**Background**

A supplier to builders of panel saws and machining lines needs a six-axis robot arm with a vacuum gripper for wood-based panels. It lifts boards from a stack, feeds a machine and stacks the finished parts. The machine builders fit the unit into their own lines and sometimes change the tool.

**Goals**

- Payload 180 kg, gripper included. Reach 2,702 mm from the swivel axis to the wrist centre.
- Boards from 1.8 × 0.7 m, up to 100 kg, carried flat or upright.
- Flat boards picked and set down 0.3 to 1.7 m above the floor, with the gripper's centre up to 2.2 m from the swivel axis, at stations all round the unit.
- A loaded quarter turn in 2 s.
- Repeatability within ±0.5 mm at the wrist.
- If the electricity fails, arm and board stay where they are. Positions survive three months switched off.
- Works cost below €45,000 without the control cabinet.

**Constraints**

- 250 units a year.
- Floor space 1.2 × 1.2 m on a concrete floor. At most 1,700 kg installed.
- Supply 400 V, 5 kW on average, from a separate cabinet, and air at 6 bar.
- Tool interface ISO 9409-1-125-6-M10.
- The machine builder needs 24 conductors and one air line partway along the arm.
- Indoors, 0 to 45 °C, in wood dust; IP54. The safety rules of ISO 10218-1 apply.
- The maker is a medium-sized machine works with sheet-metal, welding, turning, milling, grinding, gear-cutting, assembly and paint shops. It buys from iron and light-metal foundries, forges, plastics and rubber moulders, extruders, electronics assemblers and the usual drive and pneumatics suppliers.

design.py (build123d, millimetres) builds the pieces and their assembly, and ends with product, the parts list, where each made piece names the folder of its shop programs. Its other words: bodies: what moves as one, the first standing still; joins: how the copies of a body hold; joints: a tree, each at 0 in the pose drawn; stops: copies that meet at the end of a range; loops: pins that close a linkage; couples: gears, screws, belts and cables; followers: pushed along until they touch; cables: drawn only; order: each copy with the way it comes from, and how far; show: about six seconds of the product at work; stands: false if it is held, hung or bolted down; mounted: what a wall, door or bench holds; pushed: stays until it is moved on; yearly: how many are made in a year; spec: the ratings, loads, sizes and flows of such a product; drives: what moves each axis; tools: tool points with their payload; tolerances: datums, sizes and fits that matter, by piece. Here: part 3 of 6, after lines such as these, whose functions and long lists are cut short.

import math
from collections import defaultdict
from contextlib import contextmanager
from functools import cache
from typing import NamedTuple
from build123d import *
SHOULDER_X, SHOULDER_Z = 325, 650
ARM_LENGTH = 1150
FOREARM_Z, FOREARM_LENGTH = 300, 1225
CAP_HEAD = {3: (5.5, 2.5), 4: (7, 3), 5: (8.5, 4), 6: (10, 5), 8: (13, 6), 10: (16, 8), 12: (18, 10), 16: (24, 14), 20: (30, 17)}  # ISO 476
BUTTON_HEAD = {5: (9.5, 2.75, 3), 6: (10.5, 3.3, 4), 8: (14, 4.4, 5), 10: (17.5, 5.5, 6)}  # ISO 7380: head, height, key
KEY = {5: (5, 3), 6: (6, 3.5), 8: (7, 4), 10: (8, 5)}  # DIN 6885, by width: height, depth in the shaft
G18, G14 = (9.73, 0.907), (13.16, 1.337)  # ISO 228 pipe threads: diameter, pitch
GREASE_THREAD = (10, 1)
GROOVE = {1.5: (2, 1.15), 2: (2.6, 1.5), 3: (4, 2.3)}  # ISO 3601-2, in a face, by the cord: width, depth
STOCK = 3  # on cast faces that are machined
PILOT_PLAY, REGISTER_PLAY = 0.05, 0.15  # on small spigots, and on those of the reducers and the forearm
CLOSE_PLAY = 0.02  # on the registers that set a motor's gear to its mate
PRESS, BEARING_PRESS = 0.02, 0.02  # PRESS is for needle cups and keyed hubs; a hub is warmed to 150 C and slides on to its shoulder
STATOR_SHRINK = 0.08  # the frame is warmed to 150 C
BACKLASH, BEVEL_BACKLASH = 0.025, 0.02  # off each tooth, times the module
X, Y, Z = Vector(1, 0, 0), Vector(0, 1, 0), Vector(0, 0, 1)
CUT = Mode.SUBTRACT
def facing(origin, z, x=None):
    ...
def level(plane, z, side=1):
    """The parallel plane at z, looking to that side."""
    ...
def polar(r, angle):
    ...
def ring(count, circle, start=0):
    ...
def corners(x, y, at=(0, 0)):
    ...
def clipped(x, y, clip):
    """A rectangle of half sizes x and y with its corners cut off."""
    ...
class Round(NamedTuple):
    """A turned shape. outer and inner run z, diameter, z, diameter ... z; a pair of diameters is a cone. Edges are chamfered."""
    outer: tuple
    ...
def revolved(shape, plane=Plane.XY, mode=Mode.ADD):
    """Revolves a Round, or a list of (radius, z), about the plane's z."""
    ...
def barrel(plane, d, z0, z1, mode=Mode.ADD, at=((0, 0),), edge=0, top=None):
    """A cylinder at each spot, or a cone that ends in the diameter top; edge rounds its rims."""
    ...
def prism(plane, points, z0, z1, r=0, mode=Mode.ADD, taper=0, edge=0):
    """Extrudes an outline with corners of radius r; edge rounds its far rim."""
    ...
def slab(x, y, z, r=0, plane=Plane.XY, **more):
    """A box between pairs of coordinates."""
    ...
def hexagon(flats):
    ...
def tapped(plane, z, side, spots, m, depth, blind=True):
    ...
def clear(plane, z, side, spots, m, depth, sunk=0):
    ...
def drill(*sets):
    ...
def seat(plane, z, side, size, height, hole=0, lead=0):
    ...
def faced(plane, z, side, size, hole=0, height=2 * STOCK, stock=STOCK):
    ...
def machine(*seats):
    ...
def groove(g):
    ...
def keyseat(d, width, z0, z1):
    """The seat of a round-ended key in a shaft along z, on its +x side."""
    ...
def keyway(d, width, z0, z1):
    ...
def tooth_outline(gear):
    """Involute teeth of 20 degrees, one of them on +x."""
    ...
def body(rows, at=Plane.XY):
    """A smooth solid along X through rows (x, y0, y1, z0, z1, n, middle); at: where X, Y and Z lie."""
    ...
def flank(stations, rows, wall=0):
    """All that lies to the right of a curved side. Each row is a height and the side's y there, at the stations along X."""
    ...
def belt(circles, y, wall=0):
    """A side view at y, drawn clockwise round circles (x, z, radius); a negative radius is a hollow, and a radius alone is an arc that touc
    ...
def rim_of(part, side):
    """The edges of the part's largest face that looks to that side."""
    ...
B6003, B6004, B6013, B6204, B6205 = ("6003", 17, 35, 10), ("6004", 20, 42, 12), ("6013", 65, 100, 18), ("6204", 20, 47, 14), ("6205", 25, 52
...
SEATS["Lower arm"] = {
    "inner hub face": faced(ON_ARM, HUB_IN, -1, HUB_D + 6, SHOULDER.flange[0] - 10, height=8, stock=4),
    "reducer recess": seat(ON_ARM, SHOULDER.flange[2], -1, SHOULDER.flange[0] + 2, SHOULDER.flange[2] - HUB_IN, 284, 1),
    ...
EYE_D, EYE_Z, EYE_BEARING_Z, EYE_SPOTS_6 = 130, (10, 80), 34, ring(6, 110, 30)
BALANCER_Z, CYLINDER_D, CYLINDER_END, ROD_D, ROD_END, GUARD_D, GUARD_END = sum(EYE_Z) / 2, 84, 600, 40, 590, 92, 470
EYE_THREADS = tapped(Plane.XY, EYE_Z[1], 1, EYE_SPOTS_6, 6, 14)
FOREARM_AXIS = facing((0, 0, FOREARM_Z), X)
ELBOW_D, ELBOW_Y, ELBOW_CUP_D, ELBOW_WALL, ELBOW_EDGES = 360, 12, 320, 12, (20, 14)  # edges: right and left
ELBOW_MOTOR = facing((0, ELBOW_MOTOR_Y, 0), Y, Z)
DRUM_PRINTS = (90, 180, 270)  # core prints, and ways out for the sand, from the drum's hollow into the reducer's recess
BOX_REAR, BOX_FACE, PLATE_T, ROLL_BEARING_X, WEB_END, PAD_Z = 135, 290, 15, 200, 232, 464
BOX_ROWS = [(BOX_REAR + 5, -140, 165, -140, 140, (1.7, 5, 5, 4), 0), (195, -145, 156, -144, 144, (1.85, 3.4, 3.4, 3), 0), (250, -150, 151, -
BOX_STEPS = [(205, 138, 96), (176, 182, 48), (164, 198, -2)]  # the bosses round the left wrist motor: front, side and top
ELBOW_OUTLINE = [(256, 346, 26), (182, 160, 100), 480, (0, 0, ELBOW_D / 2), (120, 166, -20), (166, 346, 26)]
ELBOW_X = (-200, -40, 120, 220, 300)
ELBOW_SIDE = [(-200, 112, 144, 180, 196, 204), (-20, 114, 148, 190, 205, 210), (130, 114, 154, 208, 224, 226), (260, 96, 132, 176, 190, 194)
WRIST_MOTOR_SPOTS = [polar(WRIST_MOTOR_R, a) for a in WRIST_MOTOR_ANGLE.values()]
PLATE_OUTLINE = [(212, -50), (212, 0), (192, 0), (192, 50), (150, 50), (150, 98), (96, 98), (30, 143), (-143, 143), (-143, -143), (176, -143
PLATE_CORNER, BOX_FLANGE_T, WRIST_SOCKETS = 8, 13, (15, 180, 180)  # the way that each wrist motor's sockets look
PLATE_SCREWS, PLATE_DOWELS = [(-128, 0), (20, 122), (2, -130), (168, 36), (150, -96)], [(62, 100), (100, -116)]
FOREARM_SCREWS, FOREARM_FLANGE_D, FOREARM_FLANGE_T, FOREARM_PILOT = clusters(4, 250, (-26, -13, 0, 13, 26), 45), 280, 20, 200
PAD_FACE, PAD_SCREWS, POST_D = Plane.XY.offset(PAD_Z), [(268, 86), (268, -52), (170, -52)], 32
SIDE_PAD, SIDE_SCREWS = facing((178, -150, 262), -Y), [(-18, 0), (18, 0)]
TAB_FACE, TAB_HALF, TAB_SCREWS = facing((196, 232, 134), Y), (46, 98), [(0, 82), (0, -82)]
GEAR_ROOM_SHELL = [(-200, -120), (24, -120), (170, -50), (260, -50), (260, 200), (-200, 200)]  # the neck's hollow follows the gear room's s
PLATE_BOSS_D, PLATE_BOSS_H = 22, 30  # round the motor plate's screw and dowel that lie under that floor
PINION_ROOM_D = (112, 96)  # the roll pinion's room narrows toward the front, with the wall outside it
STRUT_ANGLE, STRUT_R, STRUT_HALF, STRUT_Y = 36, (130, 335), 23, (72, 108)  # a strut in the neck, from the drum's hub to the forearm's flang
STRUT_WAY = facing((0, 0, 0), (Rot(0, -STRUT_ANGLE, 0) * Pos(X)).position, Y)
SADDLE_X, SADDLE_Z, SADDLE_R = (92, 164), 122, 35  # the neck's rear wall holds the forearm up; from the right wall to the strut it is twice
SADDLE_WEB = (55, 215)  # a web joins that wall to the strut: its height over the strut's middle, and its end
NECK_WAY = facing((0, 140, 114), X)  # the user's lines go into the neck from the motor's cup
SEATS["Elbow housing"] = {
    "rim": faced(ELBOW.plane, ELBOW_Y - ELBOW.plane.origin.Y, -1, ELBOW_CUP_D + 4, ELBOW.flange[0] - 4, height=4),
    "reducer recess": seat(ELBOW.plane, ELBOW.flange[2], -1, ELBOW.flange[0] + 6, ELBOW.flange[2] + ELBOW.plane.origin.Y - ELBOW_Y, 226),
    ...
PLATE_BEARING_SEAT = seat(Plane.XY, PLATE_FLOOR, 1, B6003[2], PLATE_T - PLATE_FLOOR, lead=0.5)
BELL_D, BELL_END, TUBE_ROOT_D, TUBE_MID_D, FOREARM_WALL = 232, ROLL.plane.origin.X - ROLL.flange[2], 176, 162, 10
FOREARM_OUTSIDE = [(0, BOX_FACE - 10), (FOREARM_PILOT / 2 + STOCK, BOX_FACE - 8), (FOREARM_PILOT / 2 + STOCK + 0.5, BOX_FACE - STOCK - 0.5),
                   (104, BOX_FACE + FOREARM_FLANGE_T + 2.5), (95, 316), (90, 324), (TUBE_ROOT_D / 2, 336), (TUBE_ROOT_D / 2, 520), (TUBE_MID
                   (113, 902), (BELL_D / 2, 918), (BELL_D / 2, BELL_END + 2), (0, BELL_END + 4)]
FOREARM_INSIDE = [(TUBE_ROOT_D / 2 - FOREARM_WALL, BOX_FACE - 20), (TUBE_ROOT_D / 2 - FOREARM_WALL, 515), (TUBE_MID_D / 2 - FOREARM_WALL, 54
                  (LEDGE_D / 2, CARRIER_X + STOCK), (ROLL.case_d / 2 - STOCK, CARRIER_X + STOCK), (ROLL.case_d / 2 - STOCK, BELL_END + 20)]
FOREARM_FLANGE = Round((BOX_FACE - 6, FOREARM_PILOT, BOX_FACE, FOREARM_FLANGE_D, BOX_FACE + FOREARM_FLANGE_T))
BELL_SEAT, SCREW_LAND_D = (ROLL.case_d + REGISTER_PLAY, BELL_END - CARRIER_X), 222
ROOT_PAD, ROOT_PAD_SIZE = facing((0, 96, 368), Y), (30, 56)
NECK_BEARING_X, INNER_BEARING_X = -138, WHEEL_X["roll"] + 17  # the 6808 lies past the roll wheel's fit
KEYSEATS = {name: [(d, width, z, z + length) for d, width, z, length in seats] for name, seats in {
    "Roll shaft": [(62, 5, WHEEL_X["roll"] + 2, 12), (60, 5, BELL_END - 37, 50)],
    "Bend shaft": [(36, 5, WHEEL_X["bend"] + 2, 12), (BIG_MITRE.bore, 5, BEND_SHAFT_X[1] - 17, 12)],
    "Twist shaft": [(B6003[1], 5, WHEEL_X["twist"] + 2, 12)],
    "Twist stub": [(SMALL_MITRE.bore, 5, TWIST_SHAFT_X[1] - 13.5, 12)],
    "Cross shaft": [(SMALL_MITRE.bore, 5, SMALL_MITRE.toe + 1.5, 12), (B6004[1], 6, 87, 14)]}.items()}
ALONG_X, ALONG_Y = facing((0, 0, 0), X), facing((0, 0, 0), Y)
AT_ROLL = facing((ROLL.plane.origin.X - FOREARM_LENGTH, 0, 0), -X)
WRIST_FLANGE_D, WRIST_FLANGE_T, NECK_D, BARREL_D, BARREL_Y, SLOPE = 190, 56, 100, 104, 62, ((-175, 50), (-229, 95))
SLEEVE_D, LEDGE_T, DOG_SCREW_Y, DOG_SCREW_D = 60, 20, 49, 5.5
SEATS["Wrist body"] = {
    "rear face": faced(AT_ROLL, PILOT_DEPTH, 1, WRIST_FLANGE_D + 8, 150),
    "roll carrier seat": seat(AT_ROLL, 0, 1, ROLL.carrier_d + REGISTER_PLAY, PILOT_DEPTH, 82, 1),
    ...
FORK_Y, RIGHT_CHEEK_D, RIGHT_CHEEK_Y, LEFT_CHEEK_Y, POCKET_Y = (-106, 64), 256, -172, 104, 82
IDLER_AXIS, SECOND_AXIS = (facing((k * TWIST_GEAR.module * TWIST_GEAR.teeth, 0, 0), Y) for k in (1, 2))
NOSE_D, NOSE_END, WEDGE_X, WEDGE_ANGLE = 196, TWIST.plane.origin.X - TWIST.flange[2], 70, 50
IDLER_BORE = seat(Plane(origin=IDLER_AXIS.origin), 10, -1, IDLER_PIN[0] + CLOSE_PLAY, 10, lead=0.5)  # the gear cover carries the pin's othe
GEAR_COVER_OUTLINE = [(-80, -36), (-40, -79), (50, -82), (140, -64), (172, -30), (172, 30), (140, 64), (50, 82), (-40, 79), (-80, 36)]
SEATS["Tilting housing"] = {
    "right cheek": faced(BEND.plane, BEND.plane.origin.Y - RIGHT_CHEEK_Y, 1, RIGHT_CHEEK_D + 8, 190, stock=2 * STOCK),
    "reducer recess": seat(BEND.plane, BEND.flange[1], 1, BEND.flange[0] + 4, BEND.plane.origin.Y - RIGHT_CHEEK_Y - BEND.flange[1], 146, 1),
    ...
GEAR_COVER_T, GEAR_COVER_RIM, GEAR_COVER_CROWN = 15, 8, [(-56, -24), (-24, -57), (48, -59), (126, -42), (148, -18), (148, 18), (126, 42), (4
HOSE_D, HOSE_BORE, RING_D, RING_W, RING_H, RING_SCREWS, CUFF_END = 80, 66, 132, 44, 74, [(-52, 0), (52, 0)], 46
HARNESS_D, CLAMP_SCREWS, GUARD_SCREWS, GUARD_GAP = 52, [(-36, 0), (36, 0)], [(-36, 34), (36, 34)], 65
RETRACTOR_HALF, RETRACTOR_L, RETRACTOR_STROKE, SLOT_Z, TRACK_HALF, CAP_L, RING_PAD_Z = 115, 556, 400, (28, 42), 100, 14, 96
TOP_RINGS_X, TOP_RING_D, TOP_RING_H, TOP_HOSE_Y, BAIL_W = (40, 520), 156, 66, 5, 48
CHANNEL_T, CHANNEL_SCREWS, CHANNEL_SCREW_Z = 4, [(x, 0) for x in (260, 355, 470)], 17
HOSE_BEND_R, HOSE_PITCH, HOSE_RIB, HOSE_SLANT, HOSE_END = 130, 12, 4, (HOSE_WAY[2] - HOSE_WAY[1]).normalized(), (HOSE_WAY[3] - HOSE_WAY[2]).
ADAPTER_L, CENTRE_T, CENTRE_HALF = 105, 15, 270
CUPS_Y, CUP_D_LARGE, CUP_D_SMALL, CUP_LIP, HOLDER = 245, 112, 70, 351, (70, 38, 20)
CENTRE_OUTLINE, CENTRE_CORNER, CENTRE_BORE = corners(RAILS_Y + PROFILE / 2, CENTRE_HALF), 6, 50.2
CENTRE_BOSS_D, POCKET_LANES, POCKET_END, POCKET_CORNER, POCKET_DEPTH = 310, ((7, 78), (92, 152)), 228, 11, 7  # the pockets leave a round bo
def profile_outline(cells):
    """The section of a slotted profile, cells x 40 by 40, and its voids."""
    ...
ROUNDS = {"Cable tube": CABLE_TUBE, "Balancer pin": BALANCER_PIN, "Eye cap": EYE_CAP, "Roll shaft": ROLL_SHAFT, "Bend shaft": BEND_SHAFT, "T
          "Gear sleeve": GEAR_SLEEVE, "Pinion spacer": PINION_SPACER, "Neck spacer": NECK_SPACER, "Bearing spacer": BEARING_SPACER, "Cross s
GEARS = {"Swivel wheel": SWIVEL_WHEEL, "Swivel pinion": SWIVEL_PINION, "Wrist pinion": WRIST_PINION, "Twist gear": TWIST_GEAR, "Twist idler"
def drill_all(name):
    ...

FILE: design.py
def make_turned(name):
    with BuildPart() as part:
        revolved(ROUNDS[name])
        for sizes in KEYSEATS.get(name, ()):
            keyseat(*sizes)
        drill_all(name)
    return part.part


def make_gear(name):
    gear = GEARS[name]
    with BuildPart() as part:
        extrude(tooth_outline(gear), amount=gear.width, dir=Z)
        r = gear.bore / 2
        revolved([(0, 0), (r + 0.5, 0), (r, 0.5), (r, gear.width - 0.5), (r + 0.5, gear.width), (0, gear.width)], mode=CUT)
        if gear.key:
            keyway(gear.bore, gear.key, 0, gear.width)
        drill_all(name)
    return part.part


def machined(name, blank):
    """A casting with its seats, faces and holes."""
    with BuildPart() as part:
        add(blank)
        machine(*SEATS[name].values())
        drill_all(name)
    return part.part


@cache
def base_outside():
    with BuildPart() as part:
        slab((FOOT_REAR - 4, FOOT_FRONT + 4), (-FOOT_HALF, FOOT_HALF), (-STOCK, FOOT_T), 34, taper=1.5, edge=6)
        revolved([(0, 0), (DRUM_D / 2 + 2, 0), (DRUM_D / 2 - 2, DRUM_H), (SWIVEL.flange[0] / 2 + 1, BASE_H - 3), (SWIVEL.flange[0] / 2, BASE_H + STOCK), (0, BASE_H + STOCK)])
        slab((120, FOOT_FRONT + 7), (-NOSE_HALF - 4, NOSE_HALF + 4), (-STOCK, NOSE_H), 5, taper=1.2, edge=0)
        slab((FOOT_REAR - 7.5, BOX_FRONT), (3 - FOOT_HALF, FOOT_HALF - 3), (-STOCK, BOX_H), 22, taper=1.2, edge=10)
        slab((BOX_FRONT - 30, -170), (-BOX_NECK, BOX_NECK), (0, BASE_H - 8), 20, taper=1.2, edge=10)
        prism(Plane.XY, corners(*STOP_BLOCK[:2], (STOP_PIVOT.origin.X, 0)), BASE_H - 20, STOP_BLOCK[2], 10, taper=2, edge=4)
        prism(STOP_PIVOT, STOP_SLOT, -LEVER_T / 2 - 1.4, LEVER_T / 2 + 1.4, mode=CUT)
        slab((FOOT_REAR - 20, BOX_FRONT), (-2 * FOOT_HALF, 2 * FOOT_HALF), (-20, 2), mode=CUT)  # the box stands clear of the pedestal
    return part.part


@cache
def base_room():
    """The core: the drum's hollow, open at the foot and the top, and the cable way to both windows."""
    with BuildPart() as part:
        inside, throat = DRUM_D / 2 - 2 - BASE_WALL, SWIVEL.case_d / 2 - STOCK
        revolved([(0, -30), (inside - 12, -30), (inside - 12, 20), (inside, 40), (inside, 140), (throat, 168), (throat, BASE_H + 30), (0, BASE_H + 30)])
        slab((FOOT_REAR + 16, BOX_FRONT - BOX_WALL), (24 - FOOT_HALF, FOOT_HALF - 24), (24, BOX_H - 18), 16)
        prism(REAR_FACE, corners(BOX_NECK - 22, 52, (0, -16)), -260, -20, 20)
        slab((BOX_FRONT - 40, -DRUM_D / 2), (22 - BOX_NECK, BOX_NECK - 22), (26, BASE_H - 26), 14)
        prism(REAR_FACE, corners(*REAR_WINDOW), -30, 30, 20)
        prism(FRONT_FACE, corners(*FRONT_WINDOW), -130, 30, 20)
    return part.part


def base_blank():
    return base_outside() - base_room()


def make_base():
    return machined("Base", base_blank())


def pan_blank():
    with BuildPart() as part:
        revolved(PAN_SECTION)
    return part.part


def make_grease_pan():
    (d, high), top = PAN_PILOT, PAN_TOP
    with BuildPart() as part:
        add(machined("Grease pan", pan_blank()))
        revolved([(d / 2, top - high), (PAN_D, top - high), (PAN_D, top), (d / 2, top)], mode=CUT)
    return part.part


def cheek(wall=0):
    """The turret's side, from the deck to the shoulder's hub; with wall, the room inside it."""
    with BuildPart() as part:
        extrude(belt(CHEEK_OUTLINE, 0, wall), 320, Y)
        add(flank(CHEEK_X, CHEEK_SIDE, wall), mode=Mode.INTERSECT)
        split(bisect_by=CHEEK_INSIDE.offset(wall))
        if not wall:
            fillet(rim_of(part, Y), CHEEK_EDGE)
            chamfer(rim_of(part, -Y), CHEEK_EDGE / 2)
        split(bisect_by=facing((0, CHEEK_Y + (wall or -STOCK), 0), Y))
    return part.part

@cache
def turret_blank():
    floor, ceiling = DECK_Z[0] + 18, DECK_Z[1] - 18
    gear_room = SWIVEL_WHEEL.blank().outer[1] + 12, SWIVEL_WHEEL_Z + SWIVEL_WHEEL.width + 6
    on_axis, boss_end = level(SHOULDER_MOTOR, -SHOULDER_MOTOR_Y), PIN_Y - CHEEK_Y
    with BuildPart() as room:
        add(cheek(CHEEK_WALL))
        barrel(on_axis, CUP_D + 2 * CHEEK_WALL + 26, -100, 400, CUT)
        slab((-400, 700), (0, 400), (200, floor), mode=CUT)
        slab((350, 700), (0, 400), (486, 900), mode=CUT)
        for face in LUG_FACES[:2]:
            prism(face, corners(20, 40), -42, 0, 10, CUT)
        barrel(CHEEK_WINDOW, 130, 90, 200)
        barrel(LEAD_HOLE, 52, -40, 30)
        barrel(Plane.XY, DECK_D - 40, floor, ceiling)
        prism(Plane.XY, [(60, -215), (268, -226), (288, -76), (395, -30), (395, 150), (275, 200), (60, 226)], floor, ceiling, 18)
        barrel(Plane.XY, gear_room[0] + 2 * GEAR_ROOM_WALL, 280, gear_room[1] + GEAR_ROOM_WALL, CUT)  # the wall that keeps the swivel gears' grease in
        prism(SWIVEL_MOTOR, corners(78 + GEAR_ROOM_WALL, 78 + GEAR_ROOM_WALL), -120, 0, 20, CUT)
    with BuildPart() as part:
        revolved(Round((TURRET_Z - STOCK, SKIRT_D, DECK_Z[0], (DECK_D - 16, DECK_D), DECK_Z[0] + 8, DECK_D, DECK_Z[1]), edge=0))
        fillet(rim_of(part, Z), 18)
        barrel(Plane.XY, HUMP_D, DECK_Z[0] + 10, HUMP_Z - 2, edge=12)
        barrel(Plane.XY, 144, DECK_Z[1], HUMP_Z + STOCK)
        slab((SWIVEL_MOTOR_X - 96, SWIVEL_MOTOR_X + 96), (-96, 96), (DECK_Z[0] + 4, SWIVEL_MOTOR_Z + STOCK), 26)
        prism(Plane.XY, [(60, -250), (285, -262), (305, -100), (420, -80), (420, 150), (60, 200)], DECK_Z[0] + 2, DECK_Z[1] - 2, 18, edge=8)
        slab((LOOP_BRACKET_AT[0] - 50, LOOP_BRACKET_AT[0] + 50), (LOOP_BRACKET_AT[1] - 30, LOOP_BRACKET_AT[1] + 30), (DECK_Z[0] + 10, DECK_Z[1] + 5 + STOCK), 12)
        add(cheek())
        barrel(on_axis, HUB_D - 4, CHEEK_Y - STOCK, SHOULDER_MOTOR_Y)
        revolved([(0, STOCK), (66, STOCK), (69, -10), (71, -50), (BOSS_D / 2, -100), (BOSS_D / 2, boss_end - 10), (0, boss_end - 10)], LOW_PIN_FACE)
        stop = [(Rot(0, STOP_ANGLE + a, 0) * Pos(0, 0, r)).position for a, r in ((-STOP_HALF, 184), (0, 186), (STOP_HALF, 184), (STOP_HALF, 250), (-STOP_HALF, 250))]
        prism(facing((SHOULDER_X, STOP_Y, SHOULDER_Z), -Y), [(p.X, p.Z) for p in stop], -78, 48, 3)  # the block that the shoulder's buffers meet
        dog = [(side * y, z) for side in (1, -1) for y, z in ((DOG_W / 2, DOG_Z), (DOG_W / 2, DECK_Z[0] - 2), (DOG_W / 2 + 6, DECK_Z[0] + 4))[::side]]
        prism(facing((-STOP_PIVOT.origin.X, 0, 0), X), dog, -22, 22)  # the dog that meets the swivel's stop
        barrel(SHOULDER_INLET, 26, -20, 0)
        prism(facing((10, 262, 452), Y), corners(15, 58), 0, 28, 10, taper=8)  # the rib on the cheek's side
        for face in LUG_FACES:
            prism(face, corners(LUG_W / 2, 28), -130, STOCK, 10)
        for face in LUG_FACES[:2]:  # the roots of the lugs in the cheek
            for z, wide, high in ((-66, 170, 52), (-8, LUG_W - 2, 27)):
                with BuildSketch(face.offset(z)):
                    with Locations((0, 28 - high)):
                        RectangleRounded(wide, 2 * high, 12)
            loft(ruled=True)
        prism(EYE_FACE, [(-75, -150), (-72, -222), (62, -226), (62, -150)], 0, EYE_T, 8)  # the lifting eye
        add(room.part, mode=CUT)
        revolved([(0, STOCK), (CUP_D / 2 - 24, STOCK), (CUP_D / 2 - 8, 12), (CUP_D / 2, 34), (CUP_D / 2 + 8, 170), (0, 170)], SHOULDER_MOTOR, CUT)
        # The gear room, and the hollow of the pin boss
        barrel(Plane.XY, gear_room[0], 280, gear_room[1], CUT)
        slab((-78, 78), (-78, 78), (floor - SWIVEL_MOTOR_Z, -30), 20, SWIVEL_MOTOR, mode=CUT)
        barrel(SWIVEL_MOTOR, 124, -40, -10, CUT)
        revolved(Round((boss_end - 30, 104, -PIN_DEPTH - 20), edge=10), LOW_PIN_FACE, CUT)
        barrel(LOW_PIN_FACE, PIN_D - 2 * STOCK, -PIN_DEPTH - 30, 0, CUT)
        barrel(Plane.XY, 28, floor - 2, ceiling + 2, at=[CLAMP_POST])
    return part.part


def make_turret():
    return machined("Turret", turret_blank())


def crowned(d, z0, z1, edge):
    """A hub's profile, with ends that lean for the draft and a rounded rim at z1."""
    r, lean = d / 2, math.tan(math.radians(1.1)) * d / 2 * math.copysign(1, z1 - z0)
    rim = [(r - edge + edge * math.cos(t), z1 - math.copysign(edge - edge * math.sin(t), z1 - z0)) for t in (k * math.pi / 10 for k in range(6))]
    return [(0, z0 - lean), (r, z0), *rim, (0, z1 + lean)]


def shank(wall=0):
    """The arm between hub and head; with wall, the room inside it."""
    views = (Plane.XZ, [(-x, z) for x, z in SHANK_HALF], SHANK_HALF, Mode.ADD), (Plane.YZ, *SHANK_SIDES, Mode.INTERSECT)
    with BuildPart() as part:
        for plane, first, second, mode in views:
            outline = Face(Wire.make_polygon([(u + wall, z, 0) for u, z in first] + [(u - wall, z, 0) for u, z in second[::-1]]))
            extrude(plane * outline.fillet_2d(WAIST_R, [v for v in outline.vertices() if SHANK_Z[0] + 1 < v.Y < SHANK_Z[1] - 1]), 200, both=True, mode=mode)
        long_edges = [edge for edge in part.edges() if abs(edge.tangent_at().Z) > 0.8]
        chamfer(long_edges, 0.4 * SHANK_EDGE) if wall else fillet(long_edges, SHANK_EDGE)
    return part.part


@cache
def arm_outside():
    with BuildPart() as part:
        add(shank())
        revolved(crowned(HUB_D, HUB_IN - 2, HUB_OUT + 2, 12), ON_ARM)
        revolved(crowned(HEAD_D, HEAD_Y[1] + 2, HEAD_Y[0] - 2, 22), facing((0, 0, ARM_LENGTH), Y))
        revolved([(0, -50), (84, -50), (76, -20), (70, -12), (68, 2), (0, 3.5)], HIGH_PIN_FACE)
        barrel(FOLD_PAD, FOLD_PAD_D[0], -FOLD_PAD_H, 0, top=FOLD_PAD_D[1])
        for face in RAIL_PAD_FACES:
            prism(face, corners(38, 30), -75, STOCK, 10, taper=2)
        for place, size, height in MARK_PADS:
            prism(facing(place, Y), corners(*size), -height, 0, 4, taper=2, edge=2)
    return part.part


@cache
def arm_lugs():
    """The lugs of the shoulder buffers."""
    with BuildPart() as part:
        for face in BUFFER_FACES:
            slab((-48, 48), (-17, 45) if face.y_dir.dot(face.origin) < 0 else (-45, 17), (-34, 0), 6, face)
    return part.part


@cache
def arm_room():
    """The core: the shank's hollow and the reducer's room. Walls"""
    with BuildPart() as part:
        add(shank(ARM_WALL))
        barrel(ON_ARM, HUB_D, -20, 220, CUT)
        barrel(AT_HEAD, HEAD_D - 2 * ARM_WALL - 4, -80, 60, CUT)
        revolved([(104, -50), (HEAD_D / 2 - ARM_WALL - 7, -50), (HEAD_D / 2 - ARM_WALL, -43), (HEAD_D / 2 - ARM_WALL, -14), (104, -14)], AT_HEAD)
        barrel(HIGH_PIN_FACE, 96, -PIN_DEPTH - 4, 0, CUT)
        for face in RAIL_PAD_FACES:
            prism(face, corners(34, 24), -30, 0, 10, CUT)
        barrel(FOLD_PAD, FOLD_CORE_D, -FOLD_PAD_H, -FOLD_PAD_T, edge=5)
        barrel(ON_ARM, SHOULDER.case_d - 2 * STOCK, -30, HUB_OUT - 18)
        barrel(AT_HEAD, 96, -52, 70)
        barrel(facing((0, 0, WINDOW_Z), -Y), WINDOW_D, 0, 135)
        barrel(facing((0, 0, PRINT_Z), Y), PRINT_D, -40, 40)
        barrel(AT_HEAD, 23, -20, 60, at=HEAD_PRINTS)
        barrel(RECESS, RECESS_D + 2 * ARM_WALL, -14, 120, CUT, edge=RECESS_EDGE)
        revolved([(0, 0), (RECESS_D / 2 - 10, 0), (RECESS_D / 2 - 2, 8), (RECESS_D / 2 + 10, 120), (0, 120)], RECESS)
    return part.part


def arm_blank():
    return arm_outside() + arm_lugs() - arm_room()


def make_lower_arm():
    return machined("Lower arm", arm_blank())


def elbow_neck(wall=0):
    """The drum, and the neck that rises from it to the gear box; with wall, the room inside them."""
    with BuildPart() as part:
        extrude(belt(ELBOW_OUTLINE, ELBOW_Y + 2 + wall, wall), 260, Y)
        add(flank(ELBOW_X, ELBOW_SIDE, wall), mode=Mode.INTERSECT)
        if not wall:
            for side, r in zip((-Y, Y), ELBOW_EDGES):
                fillet(rim_of(part, side), r)
    return part.part


def elbow_room():
    """The hollows of drum, neck and gear box"""
    with BuildPart() as part:
        add(elbow_neck(ELBOW_WALL))
        revolved(Round((0, ELBOW.flange[0] + 30, 60, ELBOW.flange[0] + 2, ELBOW_MOTOR_Y - 16, ELBOW_CUP_D + 26, 260), edge=0), ALONG_Y, CUT)
        barrel(FOREARM_AXIS, 266, ROLL_BEARING_X, BOX_FACE - 40)
        barrel(FOREARM_AXIS, 290, BOX_FACE - 40, 300, CUT)
        prism(FOREARM_AXIS, GEAR_ROOM_SHELL, 100, ROLL_BEARING_X + 10, 10, CUT)
        barrel(FOREARM_AXIS, PLATE_BOSS_D, BOX_REAR, BOX_REAR + PLATE_BOSS_H, CUT, [PLATE_SCREWS[-1], PLATE_DOWELS[-1]], edge=4)
        barrel(FOREARM_AXIS, 214, 190, 300, CUT)
        slab(STRUT_Y, (-STRUT_HALF, STRUT_HALF), STRUT_R, 8, STRUT_WAY, mode=CUT)
        slab(STRUT_Y, (0, SADDLE_WEB[0]), (STRUT_R[0], SADDLE_WEB[1]), 8, STRUT_WAY, mode=CUT)
        slab(SADDLE_X, (SADDLE_Z, FOREARM_Z), (-STRUT_Y[1], 0), SADDLE_R, Plane.XZ, mode=CUT)
        barrel(TAB_FACE, 22, -24, 0, CUT, TAB_SCREWS)
        prism(TAB_FACE, corners(20, 65), -50, 10, 18)
        barrel(NECK_WAY, 40, 70, 170)
        prism(FOREARM_AXIS, [(150, 10), (20, 102), (-115, 118), (-115, -118), (20, -102), (150, -40)], BOX_REAR - 10, ROLL_BEARING_X - 2, 30)
        barrel(FOREARM_AXIS, PINION_ROOM_D[0], BOX_REAR - 10, ROLL_BEARING_X - 2, at=WRIST_MOTOR_SPOTS[:1], top=PINION_ROOM_D[1])
        barrel(FOREARM_AXIS, PINION_ROOM_D[0], BOX_REAR - 10, ROLL_BEARING_X - 2, at=WRIST_MOTOR_SPOTS[1:])
        barrel(FOREARM_AXIS, 22, BOX_REAR, ROLL_BEARING_X + 1, at=WRIST_MOTOR_SPOTS)
        barrel(FOREARM_AXIS, B6013[2] - 8, BOX_REAR, BOX_FACE)
        barrel(FOREARM_AXIS, 190, WEB_END, BOX_FACE + 10)
        barrel(facing((204, 0, 84), Y), 40, 0, 40)
        for angle in DRUM_PRINTS:
            prism(facing((0, 37, 0), (Rot(0, angle, 0) * Pos(X)).position, Y), corners(9, 28), ELBOW.flange[0] / 2 - 20, 160, 6)
        barrel(facing((230, 30, FOREARM_Z), Z), 32, 115, 170)
    return part.part


@cache
def elbow_blank():
    (front, left), (_, right), rear = PAD_SCREWS
    with BuildPart() as part:
        add(elbow_neck())
        barrel(ALONG_Y, ELBOW_CUP_D - 4, ELBOW_Y - STOCK, ELBOW_Y + 10)
        add(body(BOX_ROWS, Plane.XY.offset(FOREARM_Z)))
        prism(FOREARM_AXIS, PLATE_OUTLINE, BOX_REAR - STOCK, BOX_REAR + BOX_FLANGE_T, PLATE_CORNER)
        for x, y, z in BOX_STEPS:
            slab((BOX_REAR + 2, x), (60, y), (FOREARM_Z + z - 46, FOREARM_Z + z), 7)
        prism(PAD_FACE, corners(POST_D / 2, (left - right + POST_D) / 2, (front, (left + right) / 2)), -70, STOCK, 10)
        barrel(PAD_FACE, POST_D, -50, STOCK, at=[rear])
        barrel(SIDE_PAD, 66, -30, STOCK)
        prism(TAB_FACE, corners(*TAB_HALF), -52, STOCK, TAB_HALF[0] - 2)
        cup, pad = ELBOW_CUP_D / 2, LARGE.corner / 2 + 4
        revolved([(0, STOCK), (pad, STOCK), (pad + 4, -4), (cup - 6, -4), (cup, 2), (cup + 2, 130), (0, 130)], ELBOW_MOTOR, CUT)
        barrel(ELBOW.plane, ELBOW.case_d - 2 * STOCK, 0, ELBOW.length + 4, CUT)
        add(elbow_room(), mode=CUT)
    return part.part


def make_elbow_housing():
    return machined("Elbow housing", elbow_blank())


@cache
def forearm_outside():
    with BuildPart() as part:
        revolved(FOREARM_OUTSIDE)
        for side in (1, -1):
            prism(facing((0, 0, 850), X * side), corners(34, 13), 60, 91, 5, taper=2)
        prism(ROOT_PAD, corners(*ROOT_PAD_SIZE), -26, 0, 8, taper=2, edge=3)
    return part.part


def forearm_room():
    with BuildPart() as part:
        revolved([(0, FOREARM_INSIDE[0][1]), *FOREARM_INSIDE, (0, FOREARM_INSIDE[-1][1])])
        prism(ROOT_PAD, corners(*(half - FOREARM_WALL for half in ROOT_PAD_SIZE)), -30, -FOREARM_WALL, 6, edge=3)  # the pad is cored out
    return part.part


def make_forearm():
    with BuildPart() as part:
        add(forearm_outside() - forearm_room())
        flange, front = [p for p in FOREARM_FLANGE.outline() if p[0]], BOX_FACE + FOREARM_FLANGE_T
        revolved([(0, 270), (150, 270), (150, front + 4), (SCREW_LAND_D / 2, front + 4), (SCREW_LAND_D / 2, front), *flange[::-1], (0, flange[0][1])], mode=CUT)
        machine(faced(Plane.XY, BELL_END, 1, BELL_D + 6), seat(Plane.XY, BELL_END - BELL_SEAT[1], 1, *BELL_SEAT, lead=1))
        drill_all("Forearm")
    return part.part


@cache
def wrist_blank():
    rear = AT_ROLL.origin.X
    with BuildPart() as part:
        barrel(ALONG_X, WRIST_FLANGE_D, rear - PILOT_DEPTH - STOCK, rear + WRIST_FLANGE_T, edge=3)
        for side in (1, -1):  # the slopes that the tilting housing comes down to
            (x0, z0), (x1, z1) = SLOPE
            prism(facing((0, 0, 0), -Y), [(x0 + 20, side * (z0 + 1)), (x0, side * (z0 + 1)), (x1, side * z1), (x1, side * 120), (x0 + 20, side * 120)], -120, 120, mode=CUT)
        barrel(ALONG_X, NECK_D, rear, 0)
        barrel(ALONG_Y, BARREL_D, -80, BARREL_Y + STOCK, edge=3)
        revolved([(0, 1 + PILOT_DEPTH + 2), (74, 1 + PILOT_DEPTH + 2), (74, -22), (70, -27), (50, -36), (0, -36)], BEND.plane)
        barrel(ALONG_Y, 82, -120, 37, CUT)
        barrel(ALONG_X, 86, rear - 20, NECK_BEARING_X - 4, CUT)
        barrel(ALONG_X, 75, rear, 0, CUT)
    return part.part


def make_wrist_body():
    return machined("Wrist body", wrist_blank())


@cache
def tilt_blank():
    side = facing((0, 0, 0), -Y)
    with BuildPart() as nose:
        revolved([(0, WEDGE_X), (104, WEDGE_X), (104, 150), (NOSE_D / 2, 162), (NOSE_D / 2, NOSE_END + STOCK), (0, NOSE_END + STOCK)], ALONG_X)
        slab((WEDGE_X, 150), (FORK_Y[0] - 4, FORK_Y[1] + 4), (-66, 66))
        reach = 120 / math.tan(math.radians(WEDGE_ANGLE))
        for way in (1, -1):  # the back of the nose, which clears the wrist body's neck
            prism(side, [(WEDGE_X - 10, way * -1), (WEDGE_X + 6, way * -1), (WEDGE_X + 6, way * 7.2), (WEDGE_X + reach, way * 120), (WEDGE_X - 10, way * 120)], -130, 130, mode=CUT)
    with BuildPart() as part:
        barrel(side, RIGHT_CHEEK_D, -FORK_Y[0], STOCK - RIGHT_CHEEK_Y, edge=5)
        add(body([(40, -164, -107, -112, 112, 5), (90, -158, -107, -96, 96, 5), (120, -146, -80, -84, 84, 4), (150, -124, -60, -72, 72, 3), (172, -100, -50, -52, 52, 2.5)]))
        add(nose.part)
        prism(side, GEAR_COVER_OUTLINE, -LEFT_CHEEK_Y - STOCK, -FORK_Y[1], 22)
        slab((-130, WEDGE_X), FORK_Y, (-130, 130), mode=CUT)
        barrel(SECOND_AXIS, 54, -28, 40, CUT)  # the room of the second bevel pair
        barrel(ALONG_X, 54, SECOND_AXIS.origin.X, 160, CUT)
        prism(side, [(94, -10), (122, -36), (148, -36), (148, 36), (122, 36), (94, 10)], 42, 108, 6, CUT)  # the hollow of the right flank
    return part.part


def make_tilting_housing():
    return machined("Tilting housing", tilt_blank())


def make_gear_cover():
    with BuildPart() as part:
        prism(Plane.XY, GEAR_COVER_OUTLINE, 0, GEAR_COVER_RIM, 22)
        prism(Plane.XY, GEAR_COVER_CROWN, GEAR_COVER_RIM, GEAR_COVER_T, 20)
        machine(IDLER_BORE)
        drill_all("Gear cover")
    return part.part


def make_motor_plate():
    with BuildPart() as part:
        prism(Plane.XY, PLATE_OUTLINE, 0, PLATE_T, PLATE_CORNER)
        barrel(Plane.XY, SMALL.spigot, 0, PLATE_T, CUT, WRIST_MOTOR_SPOTS)
        machine(PLATE_BEARING_SEAT)
        drill_all("Motor plate")
    return part.part


def make_motor_flange(m):
    with BuildPart() as part:
        revolved(motor_rounds(m)["flange"])
        prism(Plane.XY, corners(m.square / 2, m.square / 2), -10, 40, mode=Mode.INTERSECT)
        drill(motor_holes(m)["bolts"], motor_holes(m)["ties"])
        groove(m.o_ring)
    return part.part


def make_motor_frame(m):
    with BuildPart() as part:
        prism(Plane.XY, motor_frame_outline(m), m.flange_t, m.frame_end)
        r, z0, z1 = m.stator_d / 2, m.flange_t, m.frame_end
        revolved([(0, z0), (r + 0.5, z0), (r, z0 + 0.5), (r, z1 - 0.5), (r + 0.5, z1), (0, z1)], mode=CUT)
        drill(*(motor_holes(m)[k] for k in ("frame_front", "frame_rear", "pin")))
    return part.part


def make_motor_shield(m):
    with BuildPart() as part:
        revolved(motor_rounds(m)["shield"])
        drill(*(motor_holes(m)[k] for k in ("shield", "lead", "brake", "earth")))
    return part.part


def make_motor_cover(m):
    with BuildPart() as part:
        revolved(motor_rounds(m)["cover"])
        drill(*(motor_holes(m)[k] for k in ("cover", "power", "signal")))
    return part.part


def brake_keyseat(m):
    return m.brake_key[0], m.brake_z() + 2, m.brake_z() + 2 + m.brake_key[1]


def make_motor_shaft(m):
    with BuildPart() as part:
        revolved(motor_rounds(m)["shaft"])
        keyseat(m.shaft_d, *m.key)
        keyseat(m.brake[2], *brake_keyseat(m))
        drill(motor_holes(m)["shaft_end"])
    return part.part


def make_motor_spacer(m):
    with BuildPart() as part:
        revolved(motor_rounds(m)["spacer"])
        keyway(m.shaft_d, m.key[0], 0, m.spacer[1])
    return part.part


def make_profile(cells, length, name):
    outline, voids = profile_outline(cells)
    with BuildPart() as part:
        prism(Plane.XY, outline, 0, length)
        for void in voids:
            prism(Plane.XY, void, 0, length, mode=CUT)
        drill_all(name)
    return part.part


def centre_pockets():
    with BuildSketch(Plane.XY.offset(CENTRE_T - POCKET_DEPTH), mode=Mode.PRIVATE) as sketch:
        for inner, outer in POCKET_LANES:
            with GridLocations(inner + outer, 0, 2, 1):
                Rectangle(outer - inner, 2 * POCKET_END)
        Circle(CENTRE_BOSS_D / 2, mode=CUT)
        fillet(sketch.vertices(), POCKET_CORNER)
    return sketch.sketch


def make_centre_plate():
    with BuildPart() as part:
        prism(Plane.XY, CENTRE_OUTLINE, 0, CENTRE_T, CENTRE_CORNER)
        extrude(centre_pockets(), POCKET_DEPTH, Z, mode=CUT)
        barrel(Plane.XY, CENTRE_BORE, 0, CENTRE_T, CUT)
        drill_all("Centre plate")
    return part.part


def make_cup_holder():
    with BuildPart() as part:
        prism(Plane.XY, corners(HOLDER[0] / 2, HOLDER[1] / 2), 0, HOLDER[2], 3)
        drill_all("Cup holder")
    return part.part


def make_encoder_board():
    with BuildPart() as part:
        barrel(Plane.XY, ENCODER_D, 0, BOARD_T)
        barrel(Plane.XY, 3.2, 0, BOARD_T, CUT, ENCODER_POSTS)
    return part.part


def make_battery_board():
    with BuildPart() as part:
        prism(Plane.XY, corners(BATTERY_BOARD[0] / 2, BATTERY_BOARD[1] / 2), 0, BOARD_T)
        barrel(Plane.XY, 3.2, 0, BOARD_T, CUT, BATTERY_BOARD_POSTS)
    return part.part


# ================================================================ bought pieces
def make_screw(standard, m, length):
    with BuildPart() as part:
        barrel(Plane.XY, m, -length, 0)
        if standard == "ISO4017":
            prism(Plane.XY, hexagon(1.5 * m), 0, 0.625 * m)
        else:
            head, high, key = (CAP_HEAD[m][0], m, CAP_HEAD[m][1]) if standard == "ISO4762" else BUTTON_HEAD[m]
            crown = [(head / 2, high)] if standard == "ISO4762" else [(head / 2, 0.25 * high), (0.32 * head, high)]
            revolved([(0, 0), (head / 2, 0), *crown, (0, high)])
            prism(Plane.XY, hexagon(key), 0.45 * high, high, mode=CUT)
    return part.part


def make_ring(bore, out, width, edge=0):
    """A washer, stud, magnet or other plain round piece."""
    with BuildPart() as part:
        revolved(Round((0, out, width), (0, bore, width) if bore else (), edge))
    return part.part


def make_stud(m, length):
    with BuildPart() as part:
        revolved(Round((-length, m, 0), edge=1))
    return part.part


def make_foot_pin(flattened):
    shank, depth, head, high = FOOT_PIN[0] + PRESS, *FOOT_PIN[1:]
    with BuildPart() as part:
        revolved(Round((-depth, shank, 0, head - CLOSE_PLAY, high - 3, (head - CLOSE_PLAY, head - 2), high)))
        if flattened:
            prism(Plane.XY, [(6.5, 0), (2, head / 2), (-2, head / 2), (-6.5, 0), (-2, -head / 2), (2, -head / 2)], 0, high, mode=Mode.INTERSECT)
            revolved(Round((-depth, shank, 0)))
    return part.part


def make_nut(m, flats, height):
    with BuildPart() as part:
        prism(Plane.XY, hexagon(flats), 0, height)
        barrel(Plane.XY, m, 0, height, CUT)
    return part.part


def race(bore, out, z0, z1, outer, lead=0.5):
    """One ring of a rolling bearing; the row of balls is drawn as a band on the outer ring"""
    r, rim, deep, gap = bore / 2 + 0.32 * (out - bore) / 2, 0.3 * (z1 - z0), 0.06 * (out - bore), 0.03 * outer
    track = [(r + gap, z0 + 0.4 * outer), (r + gap, z0 + rim + gap), (r - deep + gap, z0 + rim + gap), (r - deep + gap, z1 - rim - gap), (r + gap, z1 - rim - gap), (r + gap, z1 - 0.4 * outer)]
    lip, edge = out / 2 - 0.16 * (out - bore), lambda r, side: [(r + side * lead, z1), *[(r, z1 - lead), (r, z0 + lead)] * (lead > 0), (r + side * lead, z0)]
    return track + ([(lip, z1 - 0.4), (lip, z1), *edge(out / 2, -1), (lip, z0), (lip, z0 + 0.4)] if outer else edge(bore / 2, 1))


def make_bearing_ring(size, outer):
    with BuildPart() as part:
        revolved(race(size[1], size[2], 0, size[3], outer))
    return part.part


def make_seal(bore, out, z0=0, z1=7):
    lip, w = bore / 2 + 0.01, z1 - z0
    back = lip + 0.3 * (out - bore) / 2
    with BuildPart() as part:
        revolved([(back, z0), (out / 2, z0), (out / 2, z1), (out / 2 - 0.3 * (out / 2 - back), z1), (out / 2 - 0.3 * (out / 2 - back), z0 + 0.3 * w), (back + 0.2, z0 + 0.3 * w), (back + 0.2, z0 + 0.9 * w), (lip, z0 + 0.9 * w), (lip, z0 + 0.7 * w)])
    return part.part


def make_o_ring(g):
    """It lies on the floor of its groove, and the mating face squeezes it by a quarter. Its cord is drawn as an octagon of the same size and section"""
    half, flat = g.cord / 2, 0.17 * g.cord
    with BuildPart() as part:
        revolved([(g.circle / 2 + r, half + z) for r, z in clipped(half, half, half - flat)], g.face.offset(-GROOVE[g.cord][1]))
    return part.part


def make_key(width, length):
    """DIN 6885 A, with its underside on x = 0 and its length from z = 0."""
    with BuildPart() as part:
        with BuildSketch(Plane.YZ):
            with Locations((0, length / 2)):
                SlotOverall(length, width, rotation=90)
        extrude(amount=KEY[width][0])
    return part.part

def make_stator(m):
    with BuildPart() as part:
        revolved(Round((m.stack[0], m.stator_d + STATOR_SHRINK, m.stack[1]), (m.stack[0], m.gap_d, m.stack[1])))
        barrel(facing((0, 0, sum(m.stack) / 2), X), STATOR_PIN[0] + PILOT_PLAY, m.stator_d / 2 - STATOR_PIN_DEPTH, m.stator_d, CUT)
        for k in range(12):
            prism(Plane.XY, [polar(r, 30 * k + a) for r, a in winding_slot(m)], *m.stack, mode=CUT)
    return part.part


def winding_slot(m):
    return [(m.gap_d / 2 + 3, -6), (m.stator_d / 2 - 8, -9), (m.stator_d / 2 - 8, 9), (m.gap_d / 2 + 3, 6)]


def make_windings(m):
    with BuildPart() as part:
        for z0, z1 in ((m.stack[0] - 10, m.stack[0]), (m.stack[1], m.stack[1] + 10)):
            revolved(Round((z0, m.stator_d - 10, z1), (z0, m.gap_d + 3, z1), 2))
        for k in range(12):
            prism(Plane.XY, [polar(r, 30 * k + a) for r, a in winding_slot(m)], *m.stack)
    return part.part


def make_rotor(m):
    with BuildPart() as part:
        revolved(Round((m.stack[0], m.gap_d - 1.6, m.stack[1]), (m.stack[0], m.rotor_bore + PILOT_PLAY, m.stack[1])))
        for k in range(10):  # the gaps between the magnets
            slab((m.gap_d / 2 - 5, m.gap_d), (-1.5, 1.5), m.stack, plane=Plane.XY.rotated((0, 0, 36 * k)), mode=CUT)
    return part.part


def make_brake(m):
    z, (d, _, bore, _) = m.brake_z(), m.brake
    with BuildPart() as part:
        revolved(Round((z, d, m.brake_end()), (z, bore + 17, z + 3, d - 28, z + 10, bore + 17, m.brake_end() - 10, bore + 3, m.brake_end())))
        drill(motor_holes(m)["brake_body"], motor_holes(m)["posts"]._replace(blind=False))
    return part.part


def make_brake_disc(m):
    z, (d, _, bore, _), end = m.brake_z(), m.brake, m.brake_end() - 10.5
    with BuildPart() as part:
        revolved(Round((z + 1, bore + 15, z + 3.1, d - 30, z + 9.9, bore + 15, end), (z + 1, bore, end), 0))
        keyway(bore, m.brake_key[0], z, end)
    return part.part


def make_standoff(length):
    """M3, male at the foot and tapped at the top."""
    with BuildPart() as part:
        prism(Plane.XY, hexagon(5.5), 0, length)
        barrel(Plane.XY, 3, -6, 0)
        barrel(Plane.XY, 3, length - 7, length, CUT)
    return part.part


def make_socket(thread, flats, bore):
    """A round socket that screws into a wall at z = 0, with a thread for its plug."""
    with BuildPart() as part:
        barrel(Plane.XY, thread, -5, 15)
        prism(Plane.XY, hexagon(flats), 0, 4)
        barrel(Plane.XY, bore, 2, 15, CUT)  # behind this lies the contact insert
        slab((-1, 1), (bore / 2 - 1.5, bore / 2 + 0.5), (7, 15))  # the key
    return part.part


def make_plug(thread, d):
    """An angled plug; its cable leaves along +y."""
    with BuildPart() as part:
        revolved(Round((6, d + 3, 19, d, 20 + d), (6, thread, 15.5), 1))
        revolved(Round((0, d - 2, 1.3 * d, (d - 2, 0.62 * d), 1.7 * d)), facing((0, 0, 19 + d / 2), Y))
    return part.part


def make_panel_socket():
    with BuildPart() as part:
        revolved(Round((-22, 20, 0, 27, 3, 24, 22), (-22, 10, 0), 1))
    return part.part


def reducer_bands(r):
    """Along the axis: the seal, the front main bearing, the discs, the rear main bearing and the planet gears."""
    n, seal = r.length, CASE_START + 0.06 * r.length
    return (CASE_START, seal), (seal + 0.5, seal + 0.13 * n), (0.345 * n, 0.615 * n), (0.64 * n, 0.77 * n), (0.84 * n, 0.97 * n)


def reducer_posts(r, play=0):
    inner, outer = r.hole_d / 2 + 0.2 * (r.carrier_d - r.hole_d) / 2 - play, 0.455 * r.carrier_d + play
    wide = 29 + math.degrees(play / outer)
    return [[polar(inner, a - wide / 2), *[polar(outer, a + wide * k / 3) for k in range(-3, 4)], polar(inner, a + wide / 2)] for a in (60, 180, 300)]


def crank_d(r):
    return min(0.1 * r.carrier_d, r.planet_r())


def make_reducer_case(r):
    discs, bore = reducer_bands(r)[2], r.carrier_d + 0.6
    with BuildPart() as part:
        pilot = (r.flange[2] + 13, r.case_d - 10) * r.on_motor
        revolved(Round((CASE_START, r.case_d, r.flange[1], r.flange[0], r.flange[2], r.case_d, *pilot, r.length - 2), (CASE_START, bore, r.length - 2)))
        if r is SWIVEL:  # the band that shows under the turret, with a scallop for each screw
            revolved(Round((CASE_START + 14, r.flange[0] - 20, r.flange[1]), (CASE_START + 14, r.case_d - 2, r.flange[1]), 3))
            barrel(Plane.XY, 24, 0, r.flange[1], CUT, r.case_spots)
            drill(PAN_THREADS)
            groove(PAN_GROOVE)
        if r is SHOULDER:  # the lid that leads the old grease to its middle, and on to the outlets in the arm
            revolved(Round((r.length - 3, r.case_d - 10, r.length + 4), (r.length - 3, bore, r.length + 1, 20, r.length + 4)))
        barrel(Plane.XY, 0.025 * r.carrier_d, *discs, at=ring(40, bore))  # the ring pins
        drill(r.case_holes())
        groove(r.case_groove())
    return part.part


def make_reducer_carrier(r):
    seal, front, discs, rear, planets = reducer_bands(r)
    d, waist, cranks = r.carrier_d, 0.93 * r.carrier_d, ring(3, 2 * r.crank_r())
    with BuildPart() as part:
        revolved(Round((0, d, seal[0] - 0.3, waist, front[1] + 0.2, d - 4, discs[0] - 0.3), (0, r.hole_d, discs[0] - 0.3), 0))
        revolved(Round((discs[1] + 0.3, waist, rear[1] + 0.1, d - 2, r.length), (discs[1] + 0.3, r.hole_d, r.length), 0))
        for post in reducer_posts(r):
            prism(Plane.XY, post, discs[0] - 1, discs[1] + 1)
        barrel(Plane.XY, crank_d(r), discs[0] - 3, r.length, CUT, cranks)
        barrel(Plane.XY, 2 * r.planet_r() + 2, planets[0] - 1, r.length, CUT, cranks)
        drill(r.carrier_holes())
        groove(r.carrier_groove())
    return part.part


def make_reducer_discs(r):
    """Two cycloidal discs of 39 lobes, in opposite phase, drawn just clear of the 40 pins"""
    (z0, z1), tip, lobe = reducer_bands(r)[2], 0.4875 * r.carrier_d, 0.006 * r.carrier_d
    with BuildPart() as part:
        for start, phase in ((z0, 0), ((z0 + z1) / 2, 2)):
            prism(Plane.XY, [polar(tip - lobe * (0, 0, 2, 2)[(k + phase) % 4], 360 * k / 156) for k in range(156)], start, start + (z1 - z0) / 2)
        for post in reducer_posts(r, 0.4):
            prism(Plane.XY, post, z0, z1, mode=CUT)
        barrel(Plane.XY, r.hole_d + 8, z0, z1, CUT)
        barrel(Plane.XY, 1.2 * crank_d(r), z0, z1, CUT, ring(3, 2 * r.crank_r()))
    return part.part


def make_reducer_crank(r):
    _, _, discs, _, planets = reducer_bands(r)
    with BuildPart() as part:
        revolved(Round((discs[0] - 3, crank_d(r), discs[0], 1.2 * crank_d(r), discs[1], crank_d(r), planets[0], 2 * r.planet_r(), planets[1]), edge=0))
    return part.part


def make_main_bearing_ring(r, outer):
    front = reducer_bands(r)[1]
    with BuildPart() as part:
        revolved(race(0.93 * r.carrier_d, r.carrier_d + 0.6, 0, front[1] - front[0], outer, 0))
    return part.part


def make_reducer_input(r):
    with BuildPart() as part:
        revolved(r.input)
        if not r.on_motor:
            z0, z1 = reducer_bands(r)[2]
            revolved(Round((z0 - 0.2, r.hole_d + 6, z1 + 0.2), (z0 - 0.2, r.hole_d - 4, z1 + 0.2), 0))
        if r.input_key:
            (keyway if r.input.inner else keyseat)(*r.input_key)
        if r is SWIVEL:
            drill(SWIVEL_WHEEL_THREADS)
    return part.part


def make_mitre(size):
    """A straight bevel gear with its apex at the origin, and a tooth space on +x."""
    pitch_r, toe, hub, end, bore, teeth, mouth, step = size
    m, cone, bore = 2 * pitch_r / teeth, pitch_r * math.sqrt(2), bore - PRESS
    rise, heel, tip = m / cone, 1.14 * pitch_r, pitch_r + 0.3
    involute = lambda r: math.tan(a := math.acos(min(1, cone * math.cos(math.radians(20)) / r))) - a
    flank = [((cone + h) * ((math.pi / 2 + BEVEL_BACKLASH) * m / (2 * cone) - involute(cone) + involute(cone + h)), -h) for h in (1.3 * m, 0.6 * m, 0, -0.6 * m, -1.25 * m)]
    space = flank + [(-x, y) for x, y in flank[::-1]]
    face = [(toe, toe), (toe * (1 + rise), toe * (1 - rise)), (tip, tip * (1 - rise) / (1 + rise)), (tip, 2 * pitch_r - tip)]
    along = Plane((0, 0, 0), Y, (1, 0, 1))
    cutter = Solid.make_loft([Wire.make_polygon([along.from_local_coords((x * f, y * f, cone * f)) for x, y in space]) for f in (0.9 * toe / pitch_r, 1.05)], True)
    inside = [(bore / 2, step), (mouth / 2, step), (mouth / 2, toe)] if step else [(bore / 2, toe + 0.5), (bore / 2 + 0.5, toe)]
    with BuildPart() as part:
        revolved([*face, (2 * pitch_r - heel, heel), (hub / 2, heel), (hub / 2, end), (bore / 2 + 0.5, end), (bore / 2, end - 0.5), *inside])
        add([Rot(0, 0, 360 * k / teeth) * cutter for k in range(teeth)], mode=CUT)
        keyway(bore, 5, step + 3 if step else toe, end)
    return part.part


def balancer_eye(reach):
    revolved(Round((EYE_Z[0], EYE_D, EYE_Z[1]), (EYE_Z[0], 72, EYE_BEARING_Z, B22208[2], EYE_Z[1]), 2))
    slab((48, reach), (-44, 44), (EYE_Z[0] + 3, EYE_Z[1] - 3), 4)
    revolved(Round((EYE_D / 2 - 4, 10, EYE_D / 2 + 4, 6, EYE_D / 2 + 9)), facing((0, 0, EYE_Z[0] + 14), -Y))  # the grease nipple
    drill(EYE_THREADS)


def make_balancer_cylinder():
    along = facing((0, 0, BALANCER_Z), X)
    with BuildPart() as part:
        balancer_eye(80)
        prism(along, corners(48, 44), 74, 114, 8)
        barrel(along, CYLINDER_D, 114, CYLINDER_END)
        barrel(along, CYLINDER_D - 16, 126, CYLINDER_END - 30, CUT)
        barrel(along, ROD_D + 0.1, 126, CYLINDER_END, CUT)
    return part.part


def make_balancer_rod():
    """The rod with its eye, its piston and the guard tube that slides over the cylinder."""
    along = facing((0, 0, BALANCER_Z), X)
    with BuildPart() as part:
        balancer_eye(72)
        revolved(Round((68, GUARD_D, GUARD_END), (88, GUARD_D - 5, GUARD_END), 1), along)
        revolved(Round((70, ROD_D, ROD_END - 25, CYLINDER_D - 16.1, ROD_END)), along)
    return part.part


def make_buffer():
    with BuildPart() as part:
        revolved(Round((-12, BUFFER_M, 0, BUFFER_D, BUFFER_H), edge=1))
    return part.part


def make_plug_screw(d, flats):
    with BuildPart() as part:
        barrel(Plane.XY, d, -8, 0)
        prism(Plane.XY, hexagon(flats), 0, 6)
    return part.part


def make_flush_plug():
    with BuildPart() as part:
        revolved(Round((-7, GREASE_THREAD[0], 0)))
        prism(Plane.XY, hexagon(5), -4, 0, mode=CUT)
    return part.part


def make_dog_screw():
    """ISO 4028, with the shoulder of its dog on z = 0."""
    with BuildPart() as part:
        revolved(Round((-4, DOG_SCREW_D, 0, 8, 21)))
        prism(Plane.XY, hexagon(4), 16, 21, mode=CUT)
    return part.part


def make_blanking_plug():
    with BuildPart() as part:
        revolved(Round((-10, 8.1, 0, 10, 6)))
    return part.part


def make_fitting():
    """A straight push-in fitting, G1/8 to tube of 8."""
    with BuildPart() as part:
        revolved(Round((-6, G18[0], 0, 13, 18, 11, 21), (-6, 5, 6, 8.1, 21)))
        prism(Plane.XY, hexagon(14), 0, 5)
        barrel(Plane.XY, 5, 0, 5, CUT)
    return part.part


def make_harness_clamp():
    """A saddle that holds the sleeved harness along y."""
    with BuildPart() as part:
        slab((-44, 44), (-20, 20), (0, 4), 4)
        revolved(Round((-20, HARNESS_D + 8, 20), (-20, HARNESS_D + 2, 20)), facing((0, 0, HARNESS_D / 2 + 5), Y))
        drill(clear(Plane.XY, 4, 1, CLAMP_SCREWS, 6, 4))
    return part.part


RING_THREADS = tapped(Plane.XY, 0, -1, RING_SCREWS, 8, 14, False)


def make_hose_ring():
    """A split ring clamp on a foot at z = 0; the hose runs along y, and ends in the cuff on the +y side."""
    centre, half = facing((0, 0, RING_H), Y), RING_W / 2
    with BuildPart() as part:
        slab((-62, 62), (-half, half), (0, 16), 5)
        slab((-40, 40), (4 - half, half - 4), (0, 36))
        revolved(Round((-half, (RING_D - 22, RING_D - 12), -12, RING_D, 12, (RING_D - 12, RING_D - 22), half, HOSE_D + 10, CUFF_END - 10, HOSE_D + 20, CUFF_END), edge=0), centre)
        barrel(centre, HOSE_D, -half, CUFF_END, CUT)
        drill(RING_THREADS)
    return part.part


TOP_RING_SCREWS = clear(Plane.XY, 10, 1, RING_SCREWS, 8, 10)


def make_top_ring(bore):
    """A hinged ring with a toggle latch, on a foot at z = 0; the hose runs along y."""
    centre, half, r = facing((0, 0, TOP_RING_H), Y), RING_W / 2, TOP_RING_D / 2
    with BuildPart() as part:
        revolved(Round((-half, TOP_RING_D - 26, -12, TOP_RING_D, 12, TOP_RING_D - 26, half), edge=4), centre)
        prism(facing((0, 0, 0), -Y), [(-62, 0), (62, 0), (r - 8, TOP_RING_H - 20), (8 - r, TOP_RING_H - 20)], 2 - half, half - 2)
        split(bisect_by=Plane.XY)
        slab((r - 8, r + 8), (-11, 11), (TOP_RING_H - 34, TOP_RING_H + 20), 3)  # the latch
        barrel(facing((0, 0, TOP_RING_H), Y), 16, -14, 14, at=[(2 - r, 0), (r + 2, -16)])  # the pins of hinge and latch
        revolved(Round((-half, (bore + 8, bore), 4 - half, bore, half - 4, (bore, bore + 8), half), edge=0), centre, CUT)
        barrel(Plane.XY, 15, TOP_RING_SCREWS.depth, TOP_RING_D, CUT, RING_SCREWS)
        drill(TOP_RING_SCREWS)
    return part.part


def make_protector():
    with BuildPart() as part:
        revolved(Round((-20, (100, 114), -12, (114, 120), -4, 120, 4, (120, 114), 12, (114, 100), 20), (-20, HOSE_D, 20), 0))
    return part.part


def make_hose(start, corner, end):
    """A length of the corrugated hose over the elbow, with one bend."""
    r, root, inner, first, last = HOSE_D / 2, HOSE_D / 2 - HOSE_RIB, HOSE_BORE / 2, (corner - start).normalized(), (end - corner).normalized()
    angle, normal = first.get_angle(last), first.cross(last).normalized()
    back, grooves = HOSE_BEND_R * math.tan(math.radians(angle / 2)), round(HOSE_BEND_R * math.radians(angle) / HOSE_PITCH)
    section, bend = Plane(corner - first * back, normal, first), Axis(corner - first * back + normal.cross(first) * HOSE_BEND_R, normal)
    annulus = lambda outside, inside: section * Face(Wire.make_circle(outside), [Wire.make_circle(inside)])
    with BuildPart() as part:
        revolve(annulus(r, inner), bend, angle)
        revolve([annulus(r + 1, root).rotate(bend, (k + 0.3) * angle / grooves) for k in range(grooves)], bend, 0.4 * angle / grooves, mode=CUT)
        for at, run, length in ((start, first, (corner - start).length - back), (corner + last * back, last, (end - corner).length - back)):
            count = round(length / HOSE_PITCH)
            ribs = [(radius, (k + share) * length / count) for k in range(count) for radius, share in ((r, 0.3), (root, 0.3), (root, 0.7), (r, 0.7))]
            revolved([(inner, 0), (r, 0), *ribs, (r, length), (inner, length)], Plane(at, normal, run))
    return part.part


RETRACTOR_THREADS = [tapped(facing((0, 0, CHANNEL_SCREW_Z), Y * side), RETRACTOR_HALF, 1, CHANNEL_SCREWS, 6, 12, False) for side in (1, -1)]
